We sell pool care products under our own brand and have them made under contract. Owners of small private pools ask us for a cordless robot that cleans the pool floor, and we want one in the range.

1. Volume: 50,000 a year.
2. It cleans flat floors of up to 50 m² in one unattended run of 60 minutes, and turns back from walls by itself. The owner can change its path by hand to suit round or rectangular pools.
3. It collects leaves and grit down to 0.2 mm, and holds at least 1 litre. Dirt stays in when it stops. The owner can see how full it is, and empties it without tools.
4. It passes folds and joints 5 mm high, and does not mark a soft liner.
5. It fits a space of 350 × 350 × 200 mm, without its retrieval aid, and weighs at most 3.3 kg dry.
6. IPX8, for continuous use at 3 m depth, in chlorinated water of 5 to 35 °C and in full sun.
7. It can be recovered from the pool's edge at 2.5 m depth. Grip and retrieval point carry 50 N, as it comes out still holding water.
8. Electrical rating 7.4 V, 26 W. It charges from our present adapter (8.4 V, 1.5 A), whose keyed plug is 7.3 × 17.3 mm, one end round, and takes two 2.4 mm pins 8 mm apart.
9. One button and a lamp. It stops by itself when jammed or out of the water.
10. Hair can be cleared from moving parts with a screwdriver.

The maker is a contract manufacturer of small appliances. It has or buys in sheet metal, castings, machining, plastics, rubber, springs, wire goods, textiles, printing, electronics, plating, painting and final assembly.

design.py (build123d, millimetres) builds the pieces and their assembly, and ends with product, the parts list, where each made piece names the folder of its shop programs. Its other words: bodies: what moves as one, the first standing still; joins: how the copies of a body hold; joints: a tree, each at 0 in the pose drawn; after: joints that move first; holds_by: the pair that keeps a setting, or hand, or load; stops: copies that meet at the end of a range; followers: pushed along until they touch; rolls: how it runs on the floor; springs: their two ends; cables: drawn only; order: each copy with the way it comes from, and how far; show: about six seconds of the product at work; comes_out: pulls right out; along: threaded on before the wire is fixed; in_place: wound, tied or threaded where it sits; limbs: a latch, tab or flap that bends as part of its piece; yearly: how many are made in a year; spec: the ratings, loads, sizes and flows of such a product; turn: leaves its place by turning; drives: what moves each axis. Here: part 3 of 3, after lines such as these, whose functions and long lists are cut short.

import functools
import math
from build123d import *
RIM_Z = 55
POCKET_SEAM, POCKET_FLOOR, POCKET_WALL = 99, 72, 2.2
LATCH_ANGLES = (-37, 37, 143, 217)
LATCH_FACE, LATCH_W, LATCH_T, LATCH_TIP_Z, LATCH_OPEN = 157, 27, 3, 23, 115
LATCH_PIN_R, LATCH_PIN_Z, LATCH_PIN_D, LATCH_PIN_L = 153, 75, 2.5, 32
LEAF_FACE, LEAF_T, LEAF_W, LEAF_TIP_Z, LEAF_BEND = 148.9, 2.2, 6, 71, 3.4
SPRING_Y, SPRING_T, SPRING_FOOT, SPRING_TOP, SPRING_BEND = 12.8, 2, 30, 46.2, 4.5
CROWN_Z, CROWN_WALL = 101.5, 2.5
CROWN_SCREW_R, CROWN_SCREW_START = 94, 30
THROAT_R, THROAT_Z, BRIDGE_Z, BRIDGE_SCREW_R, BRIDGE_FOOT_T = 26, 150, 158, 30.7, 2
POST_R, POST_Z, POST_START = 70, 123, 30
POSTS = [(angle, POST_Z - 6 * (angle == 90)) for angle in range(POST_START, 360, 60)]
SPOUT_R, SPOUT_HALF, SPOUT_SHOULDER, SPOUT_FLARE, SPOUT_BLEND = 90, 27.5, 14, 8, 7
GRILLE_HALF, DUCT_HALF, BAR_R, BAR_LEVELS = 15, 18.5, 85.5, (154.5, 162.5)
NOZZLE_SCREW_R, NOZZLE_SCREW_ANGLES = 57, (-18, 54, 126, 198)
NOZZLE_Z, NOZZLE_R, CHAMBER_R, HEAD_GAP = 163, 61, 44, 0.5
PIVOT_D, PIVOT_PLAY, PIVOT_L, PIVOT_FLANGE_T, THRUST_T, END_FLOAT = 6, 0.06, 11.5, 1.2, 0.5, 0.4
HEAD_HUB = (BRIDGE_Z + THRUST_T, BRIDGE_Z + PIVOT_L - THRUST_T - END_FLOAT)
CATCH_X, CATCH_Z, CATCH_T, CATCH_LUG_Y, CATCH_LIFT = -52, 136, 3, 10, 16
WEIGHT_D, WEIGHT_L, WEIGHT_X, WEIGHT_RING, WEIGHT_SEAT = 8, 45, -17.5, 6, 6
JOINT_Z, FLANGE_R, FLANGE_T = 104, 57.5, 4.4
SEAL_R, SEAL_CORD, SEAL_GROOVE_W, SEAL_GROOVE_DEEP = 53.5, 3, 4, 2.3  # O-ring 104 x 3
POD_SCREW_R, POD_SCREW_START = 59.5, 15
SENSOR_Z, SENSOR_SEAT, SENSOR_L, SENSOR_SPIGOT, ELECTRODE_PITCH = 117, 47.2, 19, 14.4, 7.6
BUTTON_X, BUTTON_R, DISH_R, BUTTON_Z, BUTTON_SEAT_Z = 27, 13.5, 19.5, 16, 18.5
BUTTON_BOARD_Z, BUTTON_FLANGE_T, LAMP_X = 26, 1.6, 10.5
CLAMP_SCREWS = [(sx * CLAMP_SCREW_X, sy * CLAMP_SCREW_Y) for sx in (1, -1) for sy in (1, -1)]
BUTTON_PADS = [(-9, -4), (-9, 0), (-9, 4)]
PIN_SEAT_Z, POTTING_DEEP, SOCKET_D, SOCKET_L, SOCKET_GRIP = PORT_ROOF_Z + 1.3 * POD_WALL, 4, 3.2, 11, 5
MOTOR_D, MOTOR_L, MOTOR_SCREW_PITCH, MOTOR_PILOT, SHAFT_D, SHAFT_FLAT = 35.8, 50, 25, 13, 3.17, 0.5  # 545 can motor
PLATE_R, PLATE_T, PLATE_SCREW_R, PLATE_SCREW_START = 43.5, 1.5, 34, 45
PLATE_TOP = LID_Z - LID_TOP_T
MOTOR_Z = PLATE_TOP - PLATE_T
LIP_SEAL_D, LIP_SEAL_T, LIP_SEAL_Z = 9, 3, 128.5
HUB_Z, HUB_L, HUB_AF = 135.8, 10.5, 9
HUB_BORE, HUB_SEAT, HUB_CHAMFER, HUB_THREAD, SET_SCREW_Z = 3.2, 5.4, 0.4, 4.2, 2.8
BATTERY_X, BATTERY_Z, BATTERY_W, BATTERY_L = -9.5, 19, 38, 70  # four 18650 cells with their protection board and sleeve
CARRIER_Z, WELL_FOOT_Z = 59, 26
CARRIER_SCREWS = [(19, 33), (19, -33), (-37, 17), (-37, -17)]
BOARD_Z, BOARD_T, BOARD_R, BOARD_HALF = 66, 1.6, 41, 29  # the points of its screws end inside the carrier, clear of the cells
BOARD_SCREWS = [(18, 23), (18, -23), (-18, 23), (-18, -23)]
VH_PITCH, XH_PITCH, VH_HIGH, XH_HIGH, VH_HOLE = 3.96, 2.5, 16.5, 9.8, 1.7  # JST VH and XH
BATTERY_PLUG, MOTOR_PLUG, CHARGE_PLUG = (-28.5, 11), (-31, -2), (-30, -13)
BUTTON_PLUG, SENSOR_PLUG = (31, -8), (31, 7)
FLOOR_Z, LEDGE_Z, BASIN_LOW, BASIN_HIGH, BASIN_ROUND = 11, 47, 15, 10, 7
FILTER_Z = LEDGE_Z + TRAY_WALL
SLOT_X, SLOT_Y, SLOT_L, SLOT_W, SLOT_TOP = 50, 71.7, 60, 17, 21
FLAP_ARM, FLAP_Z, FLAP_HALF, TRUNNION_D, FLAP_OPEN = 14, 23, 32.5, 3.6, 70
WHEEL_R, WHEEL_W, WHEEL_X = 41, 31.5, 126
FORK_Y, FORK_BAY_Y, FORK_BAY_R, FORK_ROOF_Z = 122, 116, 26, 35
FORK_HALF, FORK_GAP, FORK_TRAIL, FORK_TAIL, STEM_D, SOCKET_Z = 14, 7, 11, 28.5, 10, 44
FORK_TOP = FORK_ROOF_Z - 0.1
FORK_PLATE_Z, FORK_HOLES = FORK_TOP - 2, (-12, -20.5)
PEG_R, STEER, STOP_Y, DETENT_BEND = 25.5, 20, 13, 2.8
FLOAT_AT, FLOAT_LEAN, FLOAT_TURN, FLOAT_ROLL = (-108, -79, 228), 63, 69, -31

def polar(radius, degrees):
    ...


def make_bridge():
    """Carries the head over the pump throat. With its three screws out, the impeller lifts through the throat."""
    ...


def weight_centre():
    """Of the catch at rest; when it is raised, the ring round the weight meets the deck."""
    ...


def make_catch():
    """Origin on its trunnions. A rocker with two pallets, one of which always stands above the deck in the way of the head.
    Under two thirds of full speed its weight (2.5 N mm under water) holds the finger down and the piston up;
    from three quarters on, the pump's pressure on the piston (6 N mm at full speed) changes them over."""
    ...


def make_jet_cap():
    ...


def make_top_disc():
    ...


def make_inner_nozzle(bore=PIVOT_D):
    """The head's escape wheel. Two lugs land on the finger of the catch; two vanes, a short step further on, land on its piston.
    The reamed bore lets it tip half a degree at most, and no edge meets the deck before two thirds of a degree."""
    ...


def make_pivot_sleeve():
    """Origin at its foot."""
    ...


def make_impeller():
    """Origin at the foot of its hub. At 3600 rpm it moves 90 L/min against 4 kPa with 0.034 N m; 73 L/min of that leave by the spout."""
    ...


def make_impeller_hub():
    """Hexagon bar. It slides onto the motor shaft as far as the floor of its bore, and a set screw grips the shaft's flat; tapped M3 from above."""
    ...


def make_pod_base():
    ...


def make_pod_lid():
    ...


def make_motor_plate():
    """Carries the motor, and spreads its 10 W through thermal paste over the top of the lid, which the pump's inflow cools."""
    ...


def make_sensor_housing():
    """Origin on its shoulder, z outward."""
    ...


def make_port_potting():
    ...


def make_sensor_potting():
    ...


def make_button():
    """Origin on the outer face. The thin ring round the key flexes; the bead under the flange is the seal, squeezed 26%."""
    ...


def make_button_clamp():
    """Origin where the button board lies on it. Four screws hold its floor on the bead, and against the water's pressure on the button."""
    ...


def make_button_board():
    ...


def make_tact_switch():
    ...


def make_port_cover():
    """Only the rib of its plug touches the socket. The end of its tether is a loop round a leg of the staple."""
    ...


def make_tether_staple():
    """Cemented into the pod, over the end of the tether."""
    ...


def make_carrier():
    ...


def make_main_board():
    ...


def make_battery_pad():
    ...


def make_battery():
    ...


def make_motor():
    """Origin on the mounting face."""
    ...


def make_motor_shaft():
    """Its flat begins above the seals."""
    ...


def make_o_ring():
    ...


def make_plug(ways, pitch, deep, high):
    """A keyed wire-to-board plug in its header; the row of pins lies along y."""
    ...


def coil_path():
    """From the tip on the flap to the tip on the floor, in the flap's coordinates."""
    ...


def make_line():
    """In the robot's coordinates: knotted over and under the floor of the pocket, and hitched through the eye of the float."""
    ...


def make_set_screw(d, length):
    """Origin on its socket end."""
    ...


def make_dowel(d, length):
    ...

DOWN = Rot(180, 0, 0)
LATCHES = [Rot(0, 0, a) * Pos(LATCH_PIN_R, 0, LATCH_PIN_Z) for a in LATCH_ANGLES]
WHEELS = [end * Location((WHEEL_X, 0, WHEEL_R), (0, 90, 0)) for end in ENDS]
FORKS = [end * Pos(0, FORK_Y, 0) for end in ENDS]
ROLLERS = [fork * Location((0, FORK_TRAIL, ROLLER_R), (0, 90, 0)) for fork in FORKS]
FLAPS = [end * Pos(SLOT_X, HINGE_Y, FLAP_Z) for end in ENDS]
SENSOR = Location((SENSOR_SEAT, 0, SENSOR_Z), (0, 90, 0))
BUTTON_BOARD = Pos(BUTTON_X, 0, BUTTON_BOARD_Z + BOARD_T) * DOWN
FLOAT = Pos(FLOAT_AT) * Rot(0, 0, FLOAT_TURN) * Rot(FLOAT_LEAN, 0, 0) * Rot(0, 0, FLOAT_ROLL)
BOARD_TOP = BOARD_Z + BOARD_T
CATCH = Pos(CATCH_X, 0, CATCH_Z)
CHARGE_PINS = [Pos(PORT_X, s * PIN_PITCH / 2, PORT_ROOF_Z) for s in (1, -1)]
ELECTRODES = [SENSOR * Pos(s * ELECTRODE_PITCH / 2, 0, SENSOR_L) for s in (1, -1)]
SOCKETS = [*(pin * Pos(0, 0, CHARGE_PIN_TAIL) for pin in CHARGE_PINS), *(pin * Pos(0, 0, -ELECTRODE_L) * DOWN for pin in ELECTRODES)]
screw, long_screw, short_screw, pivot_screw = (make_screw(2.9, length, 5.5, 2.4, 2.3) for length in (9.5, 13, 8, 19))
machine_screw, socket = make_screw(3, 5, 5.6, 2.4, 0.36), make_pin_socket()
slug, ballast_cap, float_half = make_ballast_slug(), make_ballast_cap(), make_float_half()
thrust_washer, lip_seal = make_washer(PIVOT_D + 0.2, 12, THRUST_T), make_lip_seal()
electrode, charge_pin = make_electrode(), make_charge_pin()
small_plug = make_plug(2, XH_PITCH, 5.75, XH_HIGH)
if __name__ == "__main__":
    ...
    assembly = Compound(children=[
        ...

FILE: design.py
        *[Pos(*polar(CROWN_SCREW_R, CROWN_SCREW_START + 90 * k), CROWN_Z) * DOWN * screw for k in range(4)],  # Crown screw
        CATCH * make_catch(),  # Catch-1
        CATCH * Location((weight_centre().X, WEIGHT_L / 2, weight_centre().Y), (90, 0, 0)) * make_dowel(WEIGHT_D, WEIGHT_L),  # Catch weight-1
        Location() * make_bridge(),  # Bridge-1
        *[Pos(*polar(BRIDGE_SCREW_R, 120 * k), THROAT_Z + BRIDGE_FOOT_T) * screw for k in range(3)],  # Bridge screw
        Location() * make_jet_cap(),  # Jet cap-1
        Location() * make_top_disc(),  # Top disc-1
        Location() * make_inner_nozzle(),  # Inner nozzle-1

        *[Pos(*polar(NOZZLE_SCREW_R, a), NOZZLE_Z - 3.2) * DOWN * screw for a in NOZZLE_SCREW_ANGLES],  # Nozzle screw
        Pos(0, 0, BRIDGE_Z) * make_pivot_sleeve(),  # Pivot sleeve-1
        *[Pos(0, 0, z) * thrust_washer for z in (BRIDGE_Z, HEAD_HUB[1])],  # Thrust washer
        Pos(0, 0, BRIDGE_Z + PIVOT_L + PIVOT_FLANGE_T) * pivot_screw,  # Pivot screw-1
        Location() * make_pod_lid(),  # Pod lid-1
        *[Pos(*polar(POST_R, angle), seat - 2) * DOWN * screw for angle, seat in POSTS],  # Post screw
        Pos(0, 0, MOTOR_Z) * make_motor(),  # Motor-1
        Pos(0, 0, MOTOR_Z) * make_motor_shaft(),  # Motor shaft-1
        Pos(0, 0, MOTOR_Z) * make_motor_plate(),  # Motor plate-1
        *[Pos(s * MOTOR_SCREW_PITCH / 2, 0, PLATE_TOP) * machine_screw for s in (1, -1)],  # Motor screw
        *[Pos(*polar(PLATE_SCREW_R, PLATE_SCREW_START + 90 * k), MOTOR_Z) * DOWN * short_screw for k in range(4)],  # Plate screw
        *[Pos(0, 0, LIP_SEAL_Z + k * LIP_SEAL_T) * lip_seal for k in range(2)],  # Shaft seal
        Pos(0, 0, HUB_Z) * make_impeller_hub(),  # Impeller hub-1
        Location((0, SHAFT_D / 2 - SHAFT_FLAT + 3, HUB_Z + SET_SCREW_Z), (-90, 0, 0)) * make_set_screw(3, 3),  # Hub screw-1
        Pos(0, 0, HUB_Z) * make_impeller(),  # Impeller-1
        Pos(0, 0, HUB_Z + HUB_L + 2) * machine_screw,  # Impeller screw-1
        SENSOR * make_sensor_housing(),  # Sensor housing-1
        *[place * electrode for place in ELECTRODES],  # Electrode
        SENSOR * make_sensor_potting(),  # Sensor potting-1
        Location() * make_pod_base(),  # Pod base-1
        Pos(0, 0, JOINT_Z - SEAL_GROOVE_DEEP / 2) * make_o_ring(),  # Pod seal-1
        *[Pos(*polar(POD_SCREW_R, POD_SCREW_START + 60 * k), JOINT_Z - FLANGE_T) * DOWN * long_screw for k in range(6)],  # Pod screw
        *[place * charge_pin for place in CHARGE_PINS],  # Charge pin
        Location() * make_port_potting(),  # Port potting-1
        *[place * socket for place in SOCKETS],  # Pin socket
        Location() * make_port_cover(),  # Port cover-1
        Location() * make_tether_staple(),  # Tether staple-1
        Pos(BUTTON_X, 0, BUTTON_Z) * make_button(),  # Button-1
        Pos(BUTTON_X, 0, BUTTON_BOARD_Z) * make_button_clamp(),  # Button clamp-1
        BUTTON_BOARD * make_button_board(),  # Button board-1
        BUTTON_BOARD * Pos(0, 0, BOARD_T) * make_tact_switch(),  # Switch-1
        *[Pos(BUTTON_X + x, y, BUTTON_BOARD_Z + BOARD_T) * screw for x, y in CLAMP_SCREWS],  # Clamp screw
        Pos(BATTERY_X, 0, BATTERY_Z) * make_battery(),  # Battery-1
        Pos(BATTERY_X, 0, BATTERY_Z + BATTERY_W) * make_battery_pad(),  # Battery pad-1
        Location() * make_carrier(),  # Carrier-1
        *[Pos(x, y, WELL_FOOT_Z + 2) * screw for x, y in CARRIER_SCREWS],  # Carrier screw
        Pos(0, 0, BOARD_Z) * make_main_board(),  # Main board-1
        *[Pos(x, y, BOARD_TOP) * short_screw for x, y in BOARD_SCREWS],  # Board screw
        Pos(*BATTERY_PLUG, BOARD_TOP) * make_plug(3, VH_PITCH, 8.5, VH_HIGH),  # Battery plug-1
        Pos(*MOTOR_PLUG, BOARD_TOP) * make_plug(2, VH_PITCH, 8.5, VH_HIGH),  # Motor plug-1
        Pos(*CHARGE_PLUG, BOARD_TOP) * small_plug,  # Charge plug-1
        Pos(*SENSOR_PLUG, BOARD_TOP) * small_plug,  # Sensor plug-1
        Pos(*BUTTON_PLUG, BOARD_TOP) * make_plug(3, XH_PITCH, 5.75, XH_HIGH),  # Button plug-1
        *[FLOAT * turn * float_half for turn in (Location(), Rot(0, 180, 0))],  # Float half
        Location() * make_line(),  # Line-1
    ])


def copies(name, count):
    return [f"{name}-{k}" for k in range(1, count + 1)]


def latches(angle):
    return {f"latch {k}": angle for k in range(1, len(LATCH_ANGLES) + 1)}


def springs(angle, *which):
    """The same bend for both springs of those latches, or of all."""
    return {f"spring {k}{name}": angle for k in which or range(1, len(LATCH_ANGLES) + 1) for name in "ab"}


def made(folder, material, finish):
    return {"folder": folder, "material": material, "finish": finish}


def lead(d, colour, *points):
    """A cable through points, each passed in the direction from its neighbour before to its neighbour after."""
    at = [Vector(p) for p in points]
    ways = [(at[min(k + 1, len(at) - 1)] - at[max(k - 1, 0)]).normalized() for k in range(len(at))]
    return {"d": d, "finish": colour, "through": [["top", list(p), list(way)] for p, way in zip(at, ways)]}


def into(plug, high, pin):
    """The last points of a lead: down into one way of a plug."""
    x, y = plug[0], plug[1] + pin
    return (x, y, BOARD_TOP + high + 4), (x, y, BOARD_TOP + high)


def pivot(place, axis):
    return {"at": list(place.position), "axis": list((place * Pos(axis)).position - place.position)}


def hinge(name, on, place, axis, **more):
    return {"name": name, "type": "hinge", "on": on, "moves": name, **pivot(place, axis), **more}


def put(names, way, travel):
    return {"put": [names] if isinstance(names, str) else names, "from": list(way), "travel": travel}


WHITE, BLUE, GREY, STEEL = "#eceef0 plastic", "#1ea7e8 plastic", "#cfd0cd plastic", "stainless steel"
RED, BLACK = "red plastic", "black plastic"
UP, UNDER = (0, 0, 1), (0, 0, -1)
MOTOR = "brushed DC motor 545, 7.4 V 26 W, 3600 rpm, suppressed (a choke and 4.7 nF to the can at each brush), with thermal cut-out, stainless shaft 3.17 with a flat"
SIDES = {1: "right", 2: "left"}
OUTWARD = {1: (1, 0, 0), 2: (-1, 0, 0)}
FORK_NAMES = {1: "rear", 2: "front"}
ON_FLOAT = lambda x, y, z: list((FLOAT * Pos(x, y, z)).position)
SPRING_FRONT, SPRING_ROOT = LATCH_FACE - LATCH_T - 0.5 - LATCH_PIN_R, SPRING_FOOT + 0.5 - LATCH_PIN_Z
TAB_Z = MOTOR_Z - MOTOR_L - 3.5
PACK_END, PACK_OUT_Z = BATTERY_L / 2, BATTERY_Z + 20
BUTTON_TOP = BUTTON_BOARD_Z + BOARD_T
SOCKET_ENDS = [(place * Pos(0, 0, SOCKET_L - SOCKET_GRIP)).position for place in SOCKETS]
LEAVES = [Rot(0, 0, a) * Pos(LEAF_FACE - LEAF_T / 2, 0, POCKET_SEAM) for a in LATCH_ANGLES]
COIL_TIPS = [coil_path()[k] @ 1 for k in (0, -1)]

product = {
    "name": "Cordless pool floor robot",
    "yearly": 50000,
    "pieces": {
        "Tray": made("tray", "PC", "clear"),
        "Scraper": made("scraper", "TPE", GREY),
        "Ballast slug": made("ballast_slug", "mild steel S235", "#dededa paint"),
        "Ballast cap": made("ballast_cap", "ABS", "#dededa plastic"),
        "Flap": made("flap", "acetal (POM)", "#18181a plastic"),
        "Flap spring": made("flap_spring", "stainless steel 316", STEEL),
        "Flap retainer": made("flap_retainer", "PP", GREY),
        "Wheel": made("wheel", "PP", WHITE),
        "Tyre": made("tyre", "TPE", BLUE),
        "Wheel pin": made("wheel_pin", "acetal (POM)", WHITE),
        "Hub cover": made("hub_cover", "PP", WHITE),
        "Fork": made("fork", "acetal (POM)", "#dededa plastic"),
        "Roller": made("roller", "TPU", BLUE),
        "Roller axle": made("roller_axle", "stainless steel 316", STEEL),
        "Filter frame": made("filter_frame", "PP", GREY),
        "Filter mesh": made("filter_mesh", "fabric", "clear"),  # woven nylon with 150 micron openings, drawn as a plain sheet
        "Shell": made("shell", "ASA", WHITE),
        "Pocket cup": made("pocket_cup", "ASA", WHITE),
        "Latch": made("latch", "acetal (POM)", "#dfe1e4 plastic"),
        "Crown": made("crown", "PC", "clear"),
        "Catch": made("catch", "acetal (POM)", GREY),
        "Bridge": made("bridge", "PP-GF30", GREY),
        "Jet cap": made("jet_cap", "ASA", BLUE),
        "Top disc": made("top_disc", "ASA", BLUE),
        "Inner nozzle": made("inner_nozzle", "acetal (POM)", BLUE),
        "Pivot sleeve": made("pivot_sleeve", "stainless steel 316", STEEL),
        "Pod lid": made("pod_lid", "ABS", BLUE),
        "Pod base": made("pod_base", "ABS", BLUE),
        "Motor plate": made("motor_plate", "aluminium 5052-H32", "aluminium"),
        "Impeller": made("impeller", "PP-GF30", GREY),
        "Impeller hub": made("impeller_hub", "stainless steel 316", STEEL),
        "Sensor housing": made("sensor_housing", "ABS", BLUE),
        "Electrode": made("electrode", "stainless steel 316", STEEL),
        "Charge pin": made("charge_pin", "brass C260", "gold"),
        "Port cover": made("port_cover", "silicone", "white plastic"),
        "Tether staple": made("tether_staple", "ABS", BLUE),
        "Button": made("button", "silicone", "#e4e4de plastic"),
        "Button clamp": made("button_clamp", "ABS", WHITE),
        "Button board": made("button_board", "FR4", "green plastic"),
        "Battery pad": made("battery_pad", "foam", "black rubber"),
        "Carrier": made("carrier", "ABS V0", WHITE),
        "Main board": made("main_board", "FR4", "green plastic"),
        "Float half": made("float_half", "PP", BLUE),
        # The line is 3 m of floating polypropylene braid; only the length between pocket and float is drawn, as a stiff piece of fabric
        "Line": {"bought": "braided polypropylene line 3.5", "finish": "white plastic", "material": "fabric", "grams": 3},
        "Motor": {"bought": MOTOR, "finish": "zinc steel", "material": "steel", "grams": 130,
                  "threads": [{"male": False, "d": 3, "pitch": 0.5, "from": [s * MOTOR_SCREW_PITCH / 2, 0, 0], "to": [s * MOTOR_SCREW_PITCH / 2, 0, -4]} for s in (1, -1)]},
        "Motor shaft": {"bought": MOTOR, "finish": STEEL, "material": "steel", "grams": 80},
        "Battery": {"bought": "Li-ion pack 2S2P 18650, 7.4 V 4000 mAh, with protection board and thermistor", "finish": "#1c56c8 plastic", "grams": 195},
        "Switch": {"bought": "tactile switch 6 x 6 x 5, 5 N, 12 V 50 mA", "finish": BLACK, "grams": 0.3},
        "Battery plug": {"bought": "JST VH plug and header, 3 ways, 10 A", "finish": "white plastic", "grams": 2},
        "Motor plug": {"bought": "JST VH plug and header, 2 ways, 10 A", "finish": "white plastic", "grams": 1.5},
        "Charge plug": {"bought": "JST XH plug and header, 2 ways, 3 A, red", "finish": RED, "grams": 0.5},
        "Sensor plug": {"bought": "JST XH plug and header, 2 ways, 3 A", "finish": "white plastic", "grams": 0.5},
        "Button plug": {"bought": "JST XH plug and header, 3 ways, 3 A", "finish": "white plastic", "grams": 0.7},
        "Shaft seal": {"bought": "rotary lip seal 3.17 x 9 x 3 NBR, greased", "finish": "black rubber", "material": "rubber NBR", "grams": 0.3},
        "Pin socket": {"bought": "spring clip socket for 2.4 mm pins, crimped, tinned bronze, 5 A", "finish": "tin", "material": "phosphor bronze", "grams": 0.3},
        "Port potting": {"bought": "epoxy potting resin", "finish": BLACK, "grams": 0.8},
        "Sensor potting": {"bought": "epoxy potting resin", "finish": BLACK, "grams": 0.5},
        "Thrust washer": {"bought": "thrust washer 6.2 x 12 x 0.5, PTFE", "finish": "white plastic", "material": "PTFE", "grams": 0.1},
        "Pod seal": {"bought": "ORING 104x3", "finish": "black rubber", "material": "silicone"},  # 50 Shore A, squeezed 23%
        "Fork washer": {"bought": "washer 3.7 x 14 x 1, stainless A4", "finish": STEEL, "material": "stainless steel 316", "grams": 1.1},
        **{name: {"bought": size, "finish": STEEL, "material": "stainless steel 316"} for size, names in {
            "TAPPING 2.9x9.5": ["Retainer screw", "Pocket screw", "Crown screw", "Bridge screw", "Nozzle screw", "Post screw", "Clamp screw", "Carrier screw"],
            "TAPPING 2.9x13": ["Pod screw"],
            "TAPPING 2.9x8": ["Board screw", "Plate screw"],
            "TAPPING 2.9x19": ["Pivot screw"],
            "TAPPING 3.5x9.5": ["Fork screw"],
            "TAPPING 3.5x13": ["Wheel screw"],
            "ISO7045 M3x5": ["Impeller screw", "Motor screw"],  # the M3 screws come with a dry nylon patch: liquid threadlocker cracks ABS
            "ISO4026 M3x3": ["Hub screw"],
            "ISO2338 8x45": ["Catch weight"],
            "ISO2338 2.5x32": ["Latch pin"],
        }.items() for name in names},
    },
    "bodies": {
        "tray": ["Tray-1"],
        "top": ["Shell-1", "Pocket cup-1", "Crown-1", "Bridge-1", "Pivot sleeve-1", "Pivot screw-1", "Pod lid-1", "Pod base-1", "Pod seal-1", "Motor-1", "Motor plate-1",
                "Sensor housing-1", "Sensor potting-1", "Port potting-1", "Port cover-1", "Tether staple-1",
                "Button-1", "Button clamp-1", "Button board-1", "Switch-1", "Battery-1", "Battery pad-1", "Carrier-1", "Main board-1",
                "Battery plug-1", "Motor plug-1", "Charge plug-1", "Sensor plug-1", "Button plug-1", "Line-1", *copies("Float half", 2),
                *(copy for name, count in {"Pocket screw": 2, "Latch pin": 4, "Crown screw": 4, "Bridge screw": 3, "Thrust washer": 2, "Post screw": 6, "Plate screw": 4, "Motor screw": 2, "Shaft seal": 2,
                                           "Electrode": 2, "Pod screw": 6, "Charge pin": 2, "Pin socket": 4, "Clamp screw": 4, "Carrier screw": 4, "Board screw": 4}.items() for copy in copies(name, count))],
        "impeller": ["Motor shaft-1", "Impeller hub-1", "Hub screw-1", "Impeller-1", "Impeller screw-1"],
        "jet head": ["Jet cap-1", "Top disc-1", "Inner nozzle-1", *copies("Nozzle screw", 4)],
        "catch": ["Catch-1", "Catch weight-1"],
        **{f"{side} wheel": [f"Wheel-{k}", f"Tyre-{k}", f"Hub cover-{k}"] for k, side in SIDES.items()},
        **{f"{end} fork": [f"Fork-{k}", f"Fork washer-{k}", f"Fork screw-{k}", f"Roller axle-{k}"] for k, end in FORK_NAMES.items()},
        **{f"{end} roller": [f"Roller-{k}"] for k, end in FORK_NAMES.items()},
        **{f"{end} flap": [f"Flap-{k}"] for k, end in FORK_NAMES.items()},
        **{f"latch {k}": [f"Latch-{k}"] for k in range(1, 5)},
    },
    "joins": [
        *([name, "Tray-1", "press"] for name in copies("Scraper", 8)),
        *([name, "Tray-1", "glue"] for name in copies("Ballast cap", 4)),
        *([f"Tyre-{k}", f"Wheel-{k}", "overmould"] for k in SIDES),
        *([f"Hub cover-{k}", f"Wheel-{k}", "snap"] for k in SIDES),
        *([f"Roller axle-{k}", f"Fork-{k}", "press"] for k in FORK_NAMES),
        ["Filter frame-1", "Filter mesh-1", "overmould"],
        ["Filter frame-1", "Tray-1", "rests"],
        *([name, "Shell-1", "snap"] for name in copies("Latch pin", 4)),
        ["Top disc-1", "Jet cap-1", "snap"],
        ["Catch weight-1", "Catch-1", "press"],
        *([name, "Pod lid-1", "press"] for name in copies("Shaft seal", 2)),
        ["Sensor housing-1", "Pod lid-1", "glue"],
        *([name, "Sensor housing-1", "glue"] for name in copies("Electrode", 2)),
        *([name, "Pod base-1", "press"] for name in copies("Charge pin", 2)),
        ["Sensor potting-1", "Sensor housing-1", "glue"],
        ["Port potting-1", "Pod base-1", "glue"],
        *([socket, pin, "clamp"] for socket, pin in zip(copies("Pin socket", 4), copies("Charge pin", 2) + copies("Electrode", 2))),
        ["Port cover-1", "Pod base-1", "press"],
        ["Tether staple-1", "Pod base-1", "glue"],
        ["Switch-1", "Button board-1", "solder"],
        *([f"{name} plug-1", "Main board-1", "solder"] for name in ("Battery", "Motor", "Charge", "Sensor", "Button")),
        ["Battery pad-1", "Battery-1", "glue"],
        ["Float half-1", "Float half-2", "weld"],  # on a hot plate
        ["Line-1", "Float half-1", "linked"],  # knotted through the eye of both halves
    ],
    "joints": [
        {"name": "top", "type": "slide", "on": "tray", "moves": "top", "at": [0, 0, RIM_Z], "axis": [0, 0, 1], "range": [0, 110], "comes_out": True, "holds_by": "hand", "after": latches(LATCH_OPEN)},
        hinge("impeller", "top", Pos(0, 0, HUB_Z), UP),
        hinge("jet head", "top", Pos(0, 0, BRIDGE_Z + PIVOT_L / 2), UP, holds_by="load"),
        hinge("catch", "top", CATCH, (0, 1, 0), range=[0, CATCH_LIFT], holds_by="load"),
        *(hinge(f"{side} wheel", "tray", WHEELS[k - 1] * Pos(0, 0, WHEEL_W / 2), UP) for k, side in SIDES.items()),
        *(hinge(f"{end} fork", "tray", FORKS[k - 1] * Pos(0, 0, FORK_ROOF_Z + 4), UP, range=[-STEER, STEER], holds_by=[f"Fork-{k}", "Tray-1"], after={f"{end} detent": DETENT_BEND}) for k, end in FORK_NAMES.items()),
        *(hinge(f"{end} roller", f"{end} fork", ROLLERS[k - 1], UP) for k, end in FORK_NAMES.items()),
        *(hinge(f"{end} flap", "tray", FLAPS[k - 1], (-1, 0, 0), range=[0, FLAP_OPEN], holds_by="load") for k, end in FORK_NAMES.items()),
        *(hinge(f"latch {k}", "top", LATCHES[k - 1], (0, -1, 0), range=[0, LATCH_OPEN], holds_by=[f"Latch-{k}", "Tray-1"], after=springs(SPRING_BEND, k)) for k in range(1, 5)),
    ],
    "limbs": [
        *({"name": f"{end} detent", "of": f"Fork-{k}", "box": [[-17, -FORK_TAIL - 2, FORK_PLATE_Z - 3], [17, -7, FORK_TOP + 2]], **pivot(FORKS[k - 1] * Pos(0, -7, FORK_PLATE_Z + 1), (1, 0, 0)), "range": [0, DETENT_BEND]} for k, end in FORK_NAMES.items()),
        *({"name": f"spring {k}{name}", "of": f"Latch-{k}", "box": [[-8, side * SPRING_Y - 3, SPRING_ROOT], [SPRING_FRONT, side * SPRING_Y + 3, LEDGE_Z - LATCH_PIN_Z]],
           **pivot(LATCHES[k - 1] * Pos(-2.5, side * (SPRING_Y - SPRING_T / 2), SPRING_ROOT), (side, 0, 0)), "range": [0, SPRING_BEND]} for k in range(1, 5) for name, side in (("a", 1), ("b", -1))),
        *({"name": f"leaf {k}", "of": "Shell-1", "box": [list(root.position - Vector(3, 3.35, POCKET_SEAM - LEAF_TIP_Z + 1)), list(root.position + Vector(3, 3.35, 0))],
           **pivot(root, (0, 1, 0)), "range": [0, LEAF_BEND]} for k, root in enumerate(LEAVES, 1)),
    ],
    # The swirl always urges the head one way, and the catch lets it go on by half a turn for each pause of the pump
    "followers": [{"joint": "jet head", "between": ["Inner nozzle-1", "Catch-1"], "toward": 1, "runs_on": 180},
                  *({"joint": f"leaf {k}", "between": [f"leaf {k}", f"Latch-{k}"], "toward": -1} for k in range(1, 5))],
    "springs": [{"copy": f"Flap spring-{k}", "from": ["tray", list((FLAPS[k - 1] * Pos(COIL_TIPS[1])).position)], "to": [f"{end} flap", list((FLAPS[k - 1] * Pos(COIL_TIPS[0])).position)]} for k, end in FORK_NAMES.items()],
    "stops": [
        *({"joint": "catch", "at": angle, "between": ["Catch-1", "Crown-1"]} for angle in (0, CATCH_LIFT)),
        *({"joint": f"{end} fork", "at": angle, "between": [f"Fork-{k}", "Tray-1"]} for k, end in FORK_NAMES.items() for angle in (-STEER, STEER)),
        *({"joint": f"{end} flap", "at": FLAP_OPEN, "between": [f"Flap-{k}", f"Flap retainer-{k}"]} for k, end in FORK_NAMES.items()),
        *({"joint": f"latch {k}", "at": LATCH_OPEN, "between": [f"Latch-{k}", "Shell-1"]} for k in range(1, 5)),
    ],
    "drives": [{"joint": "impeller", "by": ["Motor-1", "Motor shaft-1"], "rated": 0.045, "peak": 0.095, "speed": 21600, "brake": False}],
    "rolls": {"along": [0, 1, 0], "wheels": [*([f"{side} wheel", f"Tyre-{k}"] for k, side in SIDES.items()), *([f"{end} roller", f"Roller-{k}"] for k, end in FORK_NAMES.items())]},
    # Rails: VBAT, 6 to 8.4 V from the pack, 3.3 A running, 7.5 A fuse; +3V3 from the regulator on the main board, 30 mA; CHG, from the port, 2 A fuse.
    # Motor: low-side MOSFET with shunt and flyback diode, soft start and a 7 A limit by PWM; two 20 AWG leads to the motor plug.
    # The controller cuts it off after 0.3 s at that limit, until the button is pressed; the motor's own cut-out stands behind that.
    # Pack: two 20 AWG leads, and a 22 AWG thermistor lead (the thinnest that a VH contact crimps) to an analogue input, in the battery plug.
    # Charging port: two 22 AWG leads to the charge plug. The adapter gives 1.5 A up to 8.4 V, and two MOSFETs back to back pass it without a drop;
    # the controller opens them outside 0 to 45 C, over 8.45 V, after five hours, and once a second to see on a divider that the adapter is still there.
    # Button (on and stop) and lamp: three 26 AWG leads to the button plug. Water electrodes: two 26 AWG leads to the sensor plug.
    # The accelerometer on the main board tells when the robot has met a wall. To reverse, the pump stops and the finger drops; in a second at half speed the head steps on
    # to the piston, where it waits; at full speed the piston lets it go and the finger stops it half a turn on. If the robot does not then move off, this is repeated.
    # Motor and electrode leads loop round the motor, so that the pod's base can be lowered 60 mm and unplugged.
    "cables": [
        *(lead(d, colour, (BATTERY_X + x, PACK_END, PACK_OUT_Z), (BATTERY_X + x + 1, PACK_END + 3, PACK_OUT_Z), (x - 2, 42, PACK_OUT_Z + 8), (x - 1, 42.5, CARRIER_Z), (x - 2, 41, 78), (x - 12, 32 - x / 2, 95),
               (BATTERY_PLUG[0] + 3, BATTERY_PLUG[1] + pin + 4, 96), *into(BATTERY_PLUG, VH_HIGH, pin))
          for d, colour, x, pin in ((1.8, RED, -3, VH_PITCH), (1.7, "yellow plastic", 0, 0), (1.8, BLACK, 3, -VH_PITCH))),
        *(lead(1.8, colour, (0.3, 14 * s, TAB_Z), (6, 14 * s, TAB_Z + 0.2), (16, 14 * s, TAB_Z + 3), *[(*polar(r, -s * a), z + rise) for a, z in ((0, 84), (45, 92), (90, 98), (130, 101))],
               (-27.5, MOTOR_PLUG[1] - 4 * s, 98 + rise), *into(MOTOR_PLUG, VH_HIGH, s * VH_PITCH / 2))
          for s, colour, r, rise in ((1, RED, 26, 0), (-1, BLACK, 22.5, 4))),
        *(lead(1.5, colour, end, end + Vector(0, 0, 3), (-41, 2.5 * s - 1, 53), (-44, 1.5 * s - 3, CARRIER_Z + 2), (-44, 1.5 * s - 5, 72), (-41, 1.5 * s - 10, 84),
               (-35, CHARGE_PLUG[1] + 1.3 * s, 87), *into(CHARGE_PLUG, XH_HIGH, s * XH_PITCH / 2))
          for s, colour, end in zip((1, -1), (RED, BLACK), SOCKET_ENDS)),
        *(lead(1.2, colour, (BUTTON_X + x, -y, BUTTON_TOP), (BUTTON_X + x, -y, BUTTON_TOP + 5), (38, pin, 46), (43.5, pin - 1, CARRIER_Z), (43.8, pin - 3, 72), (41, pin - 6, 84), (35.5, BUTTON_PLUG[1] + pin, 86), *into(BUTTON_PLUG, XH_HIGH, pin))
          for (x, y), pin, colour in zip(BUTTON_PADS, (XH_PITCH, 0, -XH_PITCH), (RED, "white plastic", "green plastic"))),
        *(lead(1.2, "blue plastic", end, end - Vector(3, 0, 0), (38, -5, SENSOR_Z + 2.5 * s - 0.5),
               *[(*polar(37, -a), z + s) for a, z in ((45, 116), (90, 116), (135, 116), (180, 115), (225, 114), (270, 111), (310, 104))], (31 + s, 13 + s, 92), *into(SENSOR_PLUG, XH_HIGH, s * XH_PITCH / 2))
          for s, end in zip((-1, 1), SOCKET_ENDS[2:])),
    ],
    "order": [
        {"group": "lid", "steps": [
            {"put": ["Pod lid-1"]},
            put("Shaft seal-1", UP, 15), put("Shaft seal-2", UP, 15),
            {"group": "drive", "steps": [{"put": ["Motor-1", "Motor shaft-1"]}, put("Motor plate-1", UP, 25), put(copies("Motor screw", 2), UP, 20)]},
            put("@drive", UNDER, 50), put(copies("Plate screw", 4), UNDER, 35),
            put("Impeller hub-1", UP, 15), put("Hub screw-1", (0, 1, 0), 10), put("Impeller-1", UP, 20), put("Impeller screw-1", UP, 15),
            {"group": "sensor", "steps": [{"put": ["Sensor housing-1"]}, put(copies("Electrode", 2), (1, 0, 0), 20), {"put": ["Sensor potting-1"], "in_place": "poured"},
                                          put(["Pin socket-3", "Pin socket-4"], (-1, 0, 0), 20)]},
            put("@sensor", (1, 0, 0), 30)]},
        {"group": "pod", "steps": [
            {"put": ["Pod base-1"]},
            put(copies("Charge pin", 2), UNDER, 30), {"put": ["Port potting-1"], "in_place": "poured"}, put(copies("Pin socket", 2), UP, 80),
            put("Button-1", UP, 100), put("Button clamp-1", UP, 100),
            {"group": "key", "steps": [{"put": ["Button board-1"]}, put("Switch-1", UNDER, 10)]},
            put("@key", UP, 100), put(copies("Clamp screw", 4), UP, 100),
            put("Battery-1", UP, 100), put("Battery pad-1", UP, 60), put("Carrier-1", UP, 90), put(copies("Carrier screw", 4), UP, 100),
            {"group": "control", "steps": [{"put": ["Main board-1"]}, put([f"{name} plug-1" for name in ("Battery", "Motor", "Charge", "Sensor", "Button")], UP, 15)]},
            put("@control", UP, 50), put(copies("Board screw", 4), UP, 50),
            put("Pod seal-1", UP, 15), put("@lid", UP, 50), put(copies("Pod screw", 6), UNDER, 20), put("Port cover-1", UNDER, 15), put("Tether staple-1", UNDER, 10)]},
        {"group": "head", "steps": [{"put": ["Jet cap-1"]}, put("Inner nozzle-1", UNDER, 40), put(copies("Nozzle screw", 4), UNDER, 35)]},
        {"group": "upper", "steps": [
            {"put": ["Shell-1"]},
            put("Crown-1", UNDER, 110), put(copies("Crown screw", 4), UNDER, 60),
            put("Pocket cup-1", UNDER, 50), put(copies("Pocket screw", 2), UNDER, 60),
            {"group": "rocker", "steps": [{"put": ["Catch-1"]}, put("Catch weight-1", (0, 1, 0), 40)]},
            {**put("@rocker", UNDER, 95), "turn": {**pivot(CATCH, (0, 1, 0)), "angle": CATCH_LIFT}},
            put("@pod", UNDER, 110), put(copies("Post screw", 6), UNDER, 80),
            put("Bridge-1", UP, 15), put(copies("Bridge screw", 3), UP, 15),
            put("Thrust washer-1", UP, 15), put("@head", UP, 40), put("Thrust washer-2", UP, 15), put("Pivot sleeve-1", UP, 20), put("Pivot screw-1", UP, 30), put("Top disc-1", UP, 25),
            {"group": "ring", "steps": [{"put": ["Float half-1"]}, put("Float half-2", Vector(ON_FLOAT(0, 0, -1)) - Vector(FLOAT_AT), 10)]},
            put("@ring", UP, 30), {"put": ["Line-1"], "in_place": "tied"}]},
        {"put": ["Tray-1"]},
        put(copies("Scraper", 8), UNDER, 15),
        put(copies("Ballast slug", 4), UP, 50), put(copies("Ballast cap", 4), UP, 40),
        *(step for k, end in FORK_NAMES.items() for step in (
            {"group": f"{end} valve", "steps": [{"put": [f"Flap-{k}"]}, put(f"Flap spring-{k}", OUTWARD[k], 12)]},
            put(f"@{end} valve", UP, 45))),
        put(copies("Flap retainer", 2), UP, 40), put(copies("Retainer screw", 4), UP, 45),
        *(step for k, end in FORK_NAMES.items() for step in (
            {"group": f"{end} castor", "steps": [{"put": [f"Fork-{k}"]}, put(f"Roller-{k}", UNDER, 30), put(f"Roller axle-{k}", OUTWARD[k], 32)]},
            put(f"@{end} castor", UNDER, 45))),
        put(copies("Fork washer", 2), UP, 20), put(copies("Fork screw", 2), UP, 30),
        *(step for (k, side), out in zip(SIDES.items(), ((1, 0, 0), (-1, 0, 0))) for step in (
            {"group": f"{side} tyred wheel", "steps": [{"put": [f"Wheel-{k}"]}, put(f"Tyre-{k}", out, 35)]},
            put(f"@{side} tyred wheel", out, 40), put(f"Wheel pin-{k}", out, 40), put(f"Wheel screw-{k}", out, 40), put(f"Hub cover-{k}", out, 15))),
        {"group": "filter", "steps": [{"put": ["Filter mesh-1"]}, put("Filter frame-1", UNDER, 10)]},
        put("@filter", UP, 50),
        put("@upper", UP, 110),
        *(step for k, angle in enumerate(LATCH_ANGLES, 1) for step in (
            {"group": f"pinned latch {k}", "steps": [{"put": [f"Latch-{k}"]}, put(f"Latch pin-{k}", (*polar(1, angle + 90), 0), 35)]},
            put(f"@pinned latch {k}", (*polar(1, angle), 0), 20))),
    ],
    "show": [
        {"move": {"impeller": 720, "rear flap": FLAP_OPEN, "front flap": FLAP_OPEN, "catch": CATCH_LIFT}, "seconds": 0.7},
        {"move": {"impeller": 2880, "roll": -300}, "seconds": 1.3, "steady": True},
        {"move": {"impeller": 3240, "rear flap": 20, "front flap": 20, "catch": 0}, "seconds": 0.4},
        {"move": {"impeller": 4320, "rear flap": FLAP_OPEN, "front flap": FLAP_OPEN, "catch": CATCH_LIFT}, "seconds": 0.9},
        {"move": {"impeller": 6480, "roll": 0}, "seconds": 1.3, "steady": True},
        {"move": {"rear flap": 0, "front flap": 0, "catch": 0}, "seconds": 0.3},
        {"move": {**springs(SPRING_BEND), "rear detent": DETENT_BEND, "front detent": DETENT_BEND}, "seconds": 0.1},
        {"move": {**latches(LATCH_OPEN), "rear fork": STEER, "front fork": -STEER}, "seconds": 0.6},
        {"move": {**springs(0), "rear detent": 0, "front detent": 0, "top": 70}, "seconds": 0.7},
    ],
    "spec": {"grams": 2750, "size": [315, 295, None], "volts": 7.4, "watts": 26, "ip": 68, "run_hours": 1,
             "flows": [{"of": "water", "bar": 0.03, "in": [SLOT_X, SLOT_Y, FLOOR_Z + 2], "out": [SLOT_X, -SLOT_Y, FILTER_Z - 5], "open": {"rear flap": FLAP_OPEN}, "bore": 8},
                       {"of": "water", "bar": 0.03, "in": [SLOT_X, -SLOT_Y, FILTER_Z + 10], "out": [0, 12 - SPOUT_R, sum(BAR_LEVELS) / 2], "bore": 8}]},
}
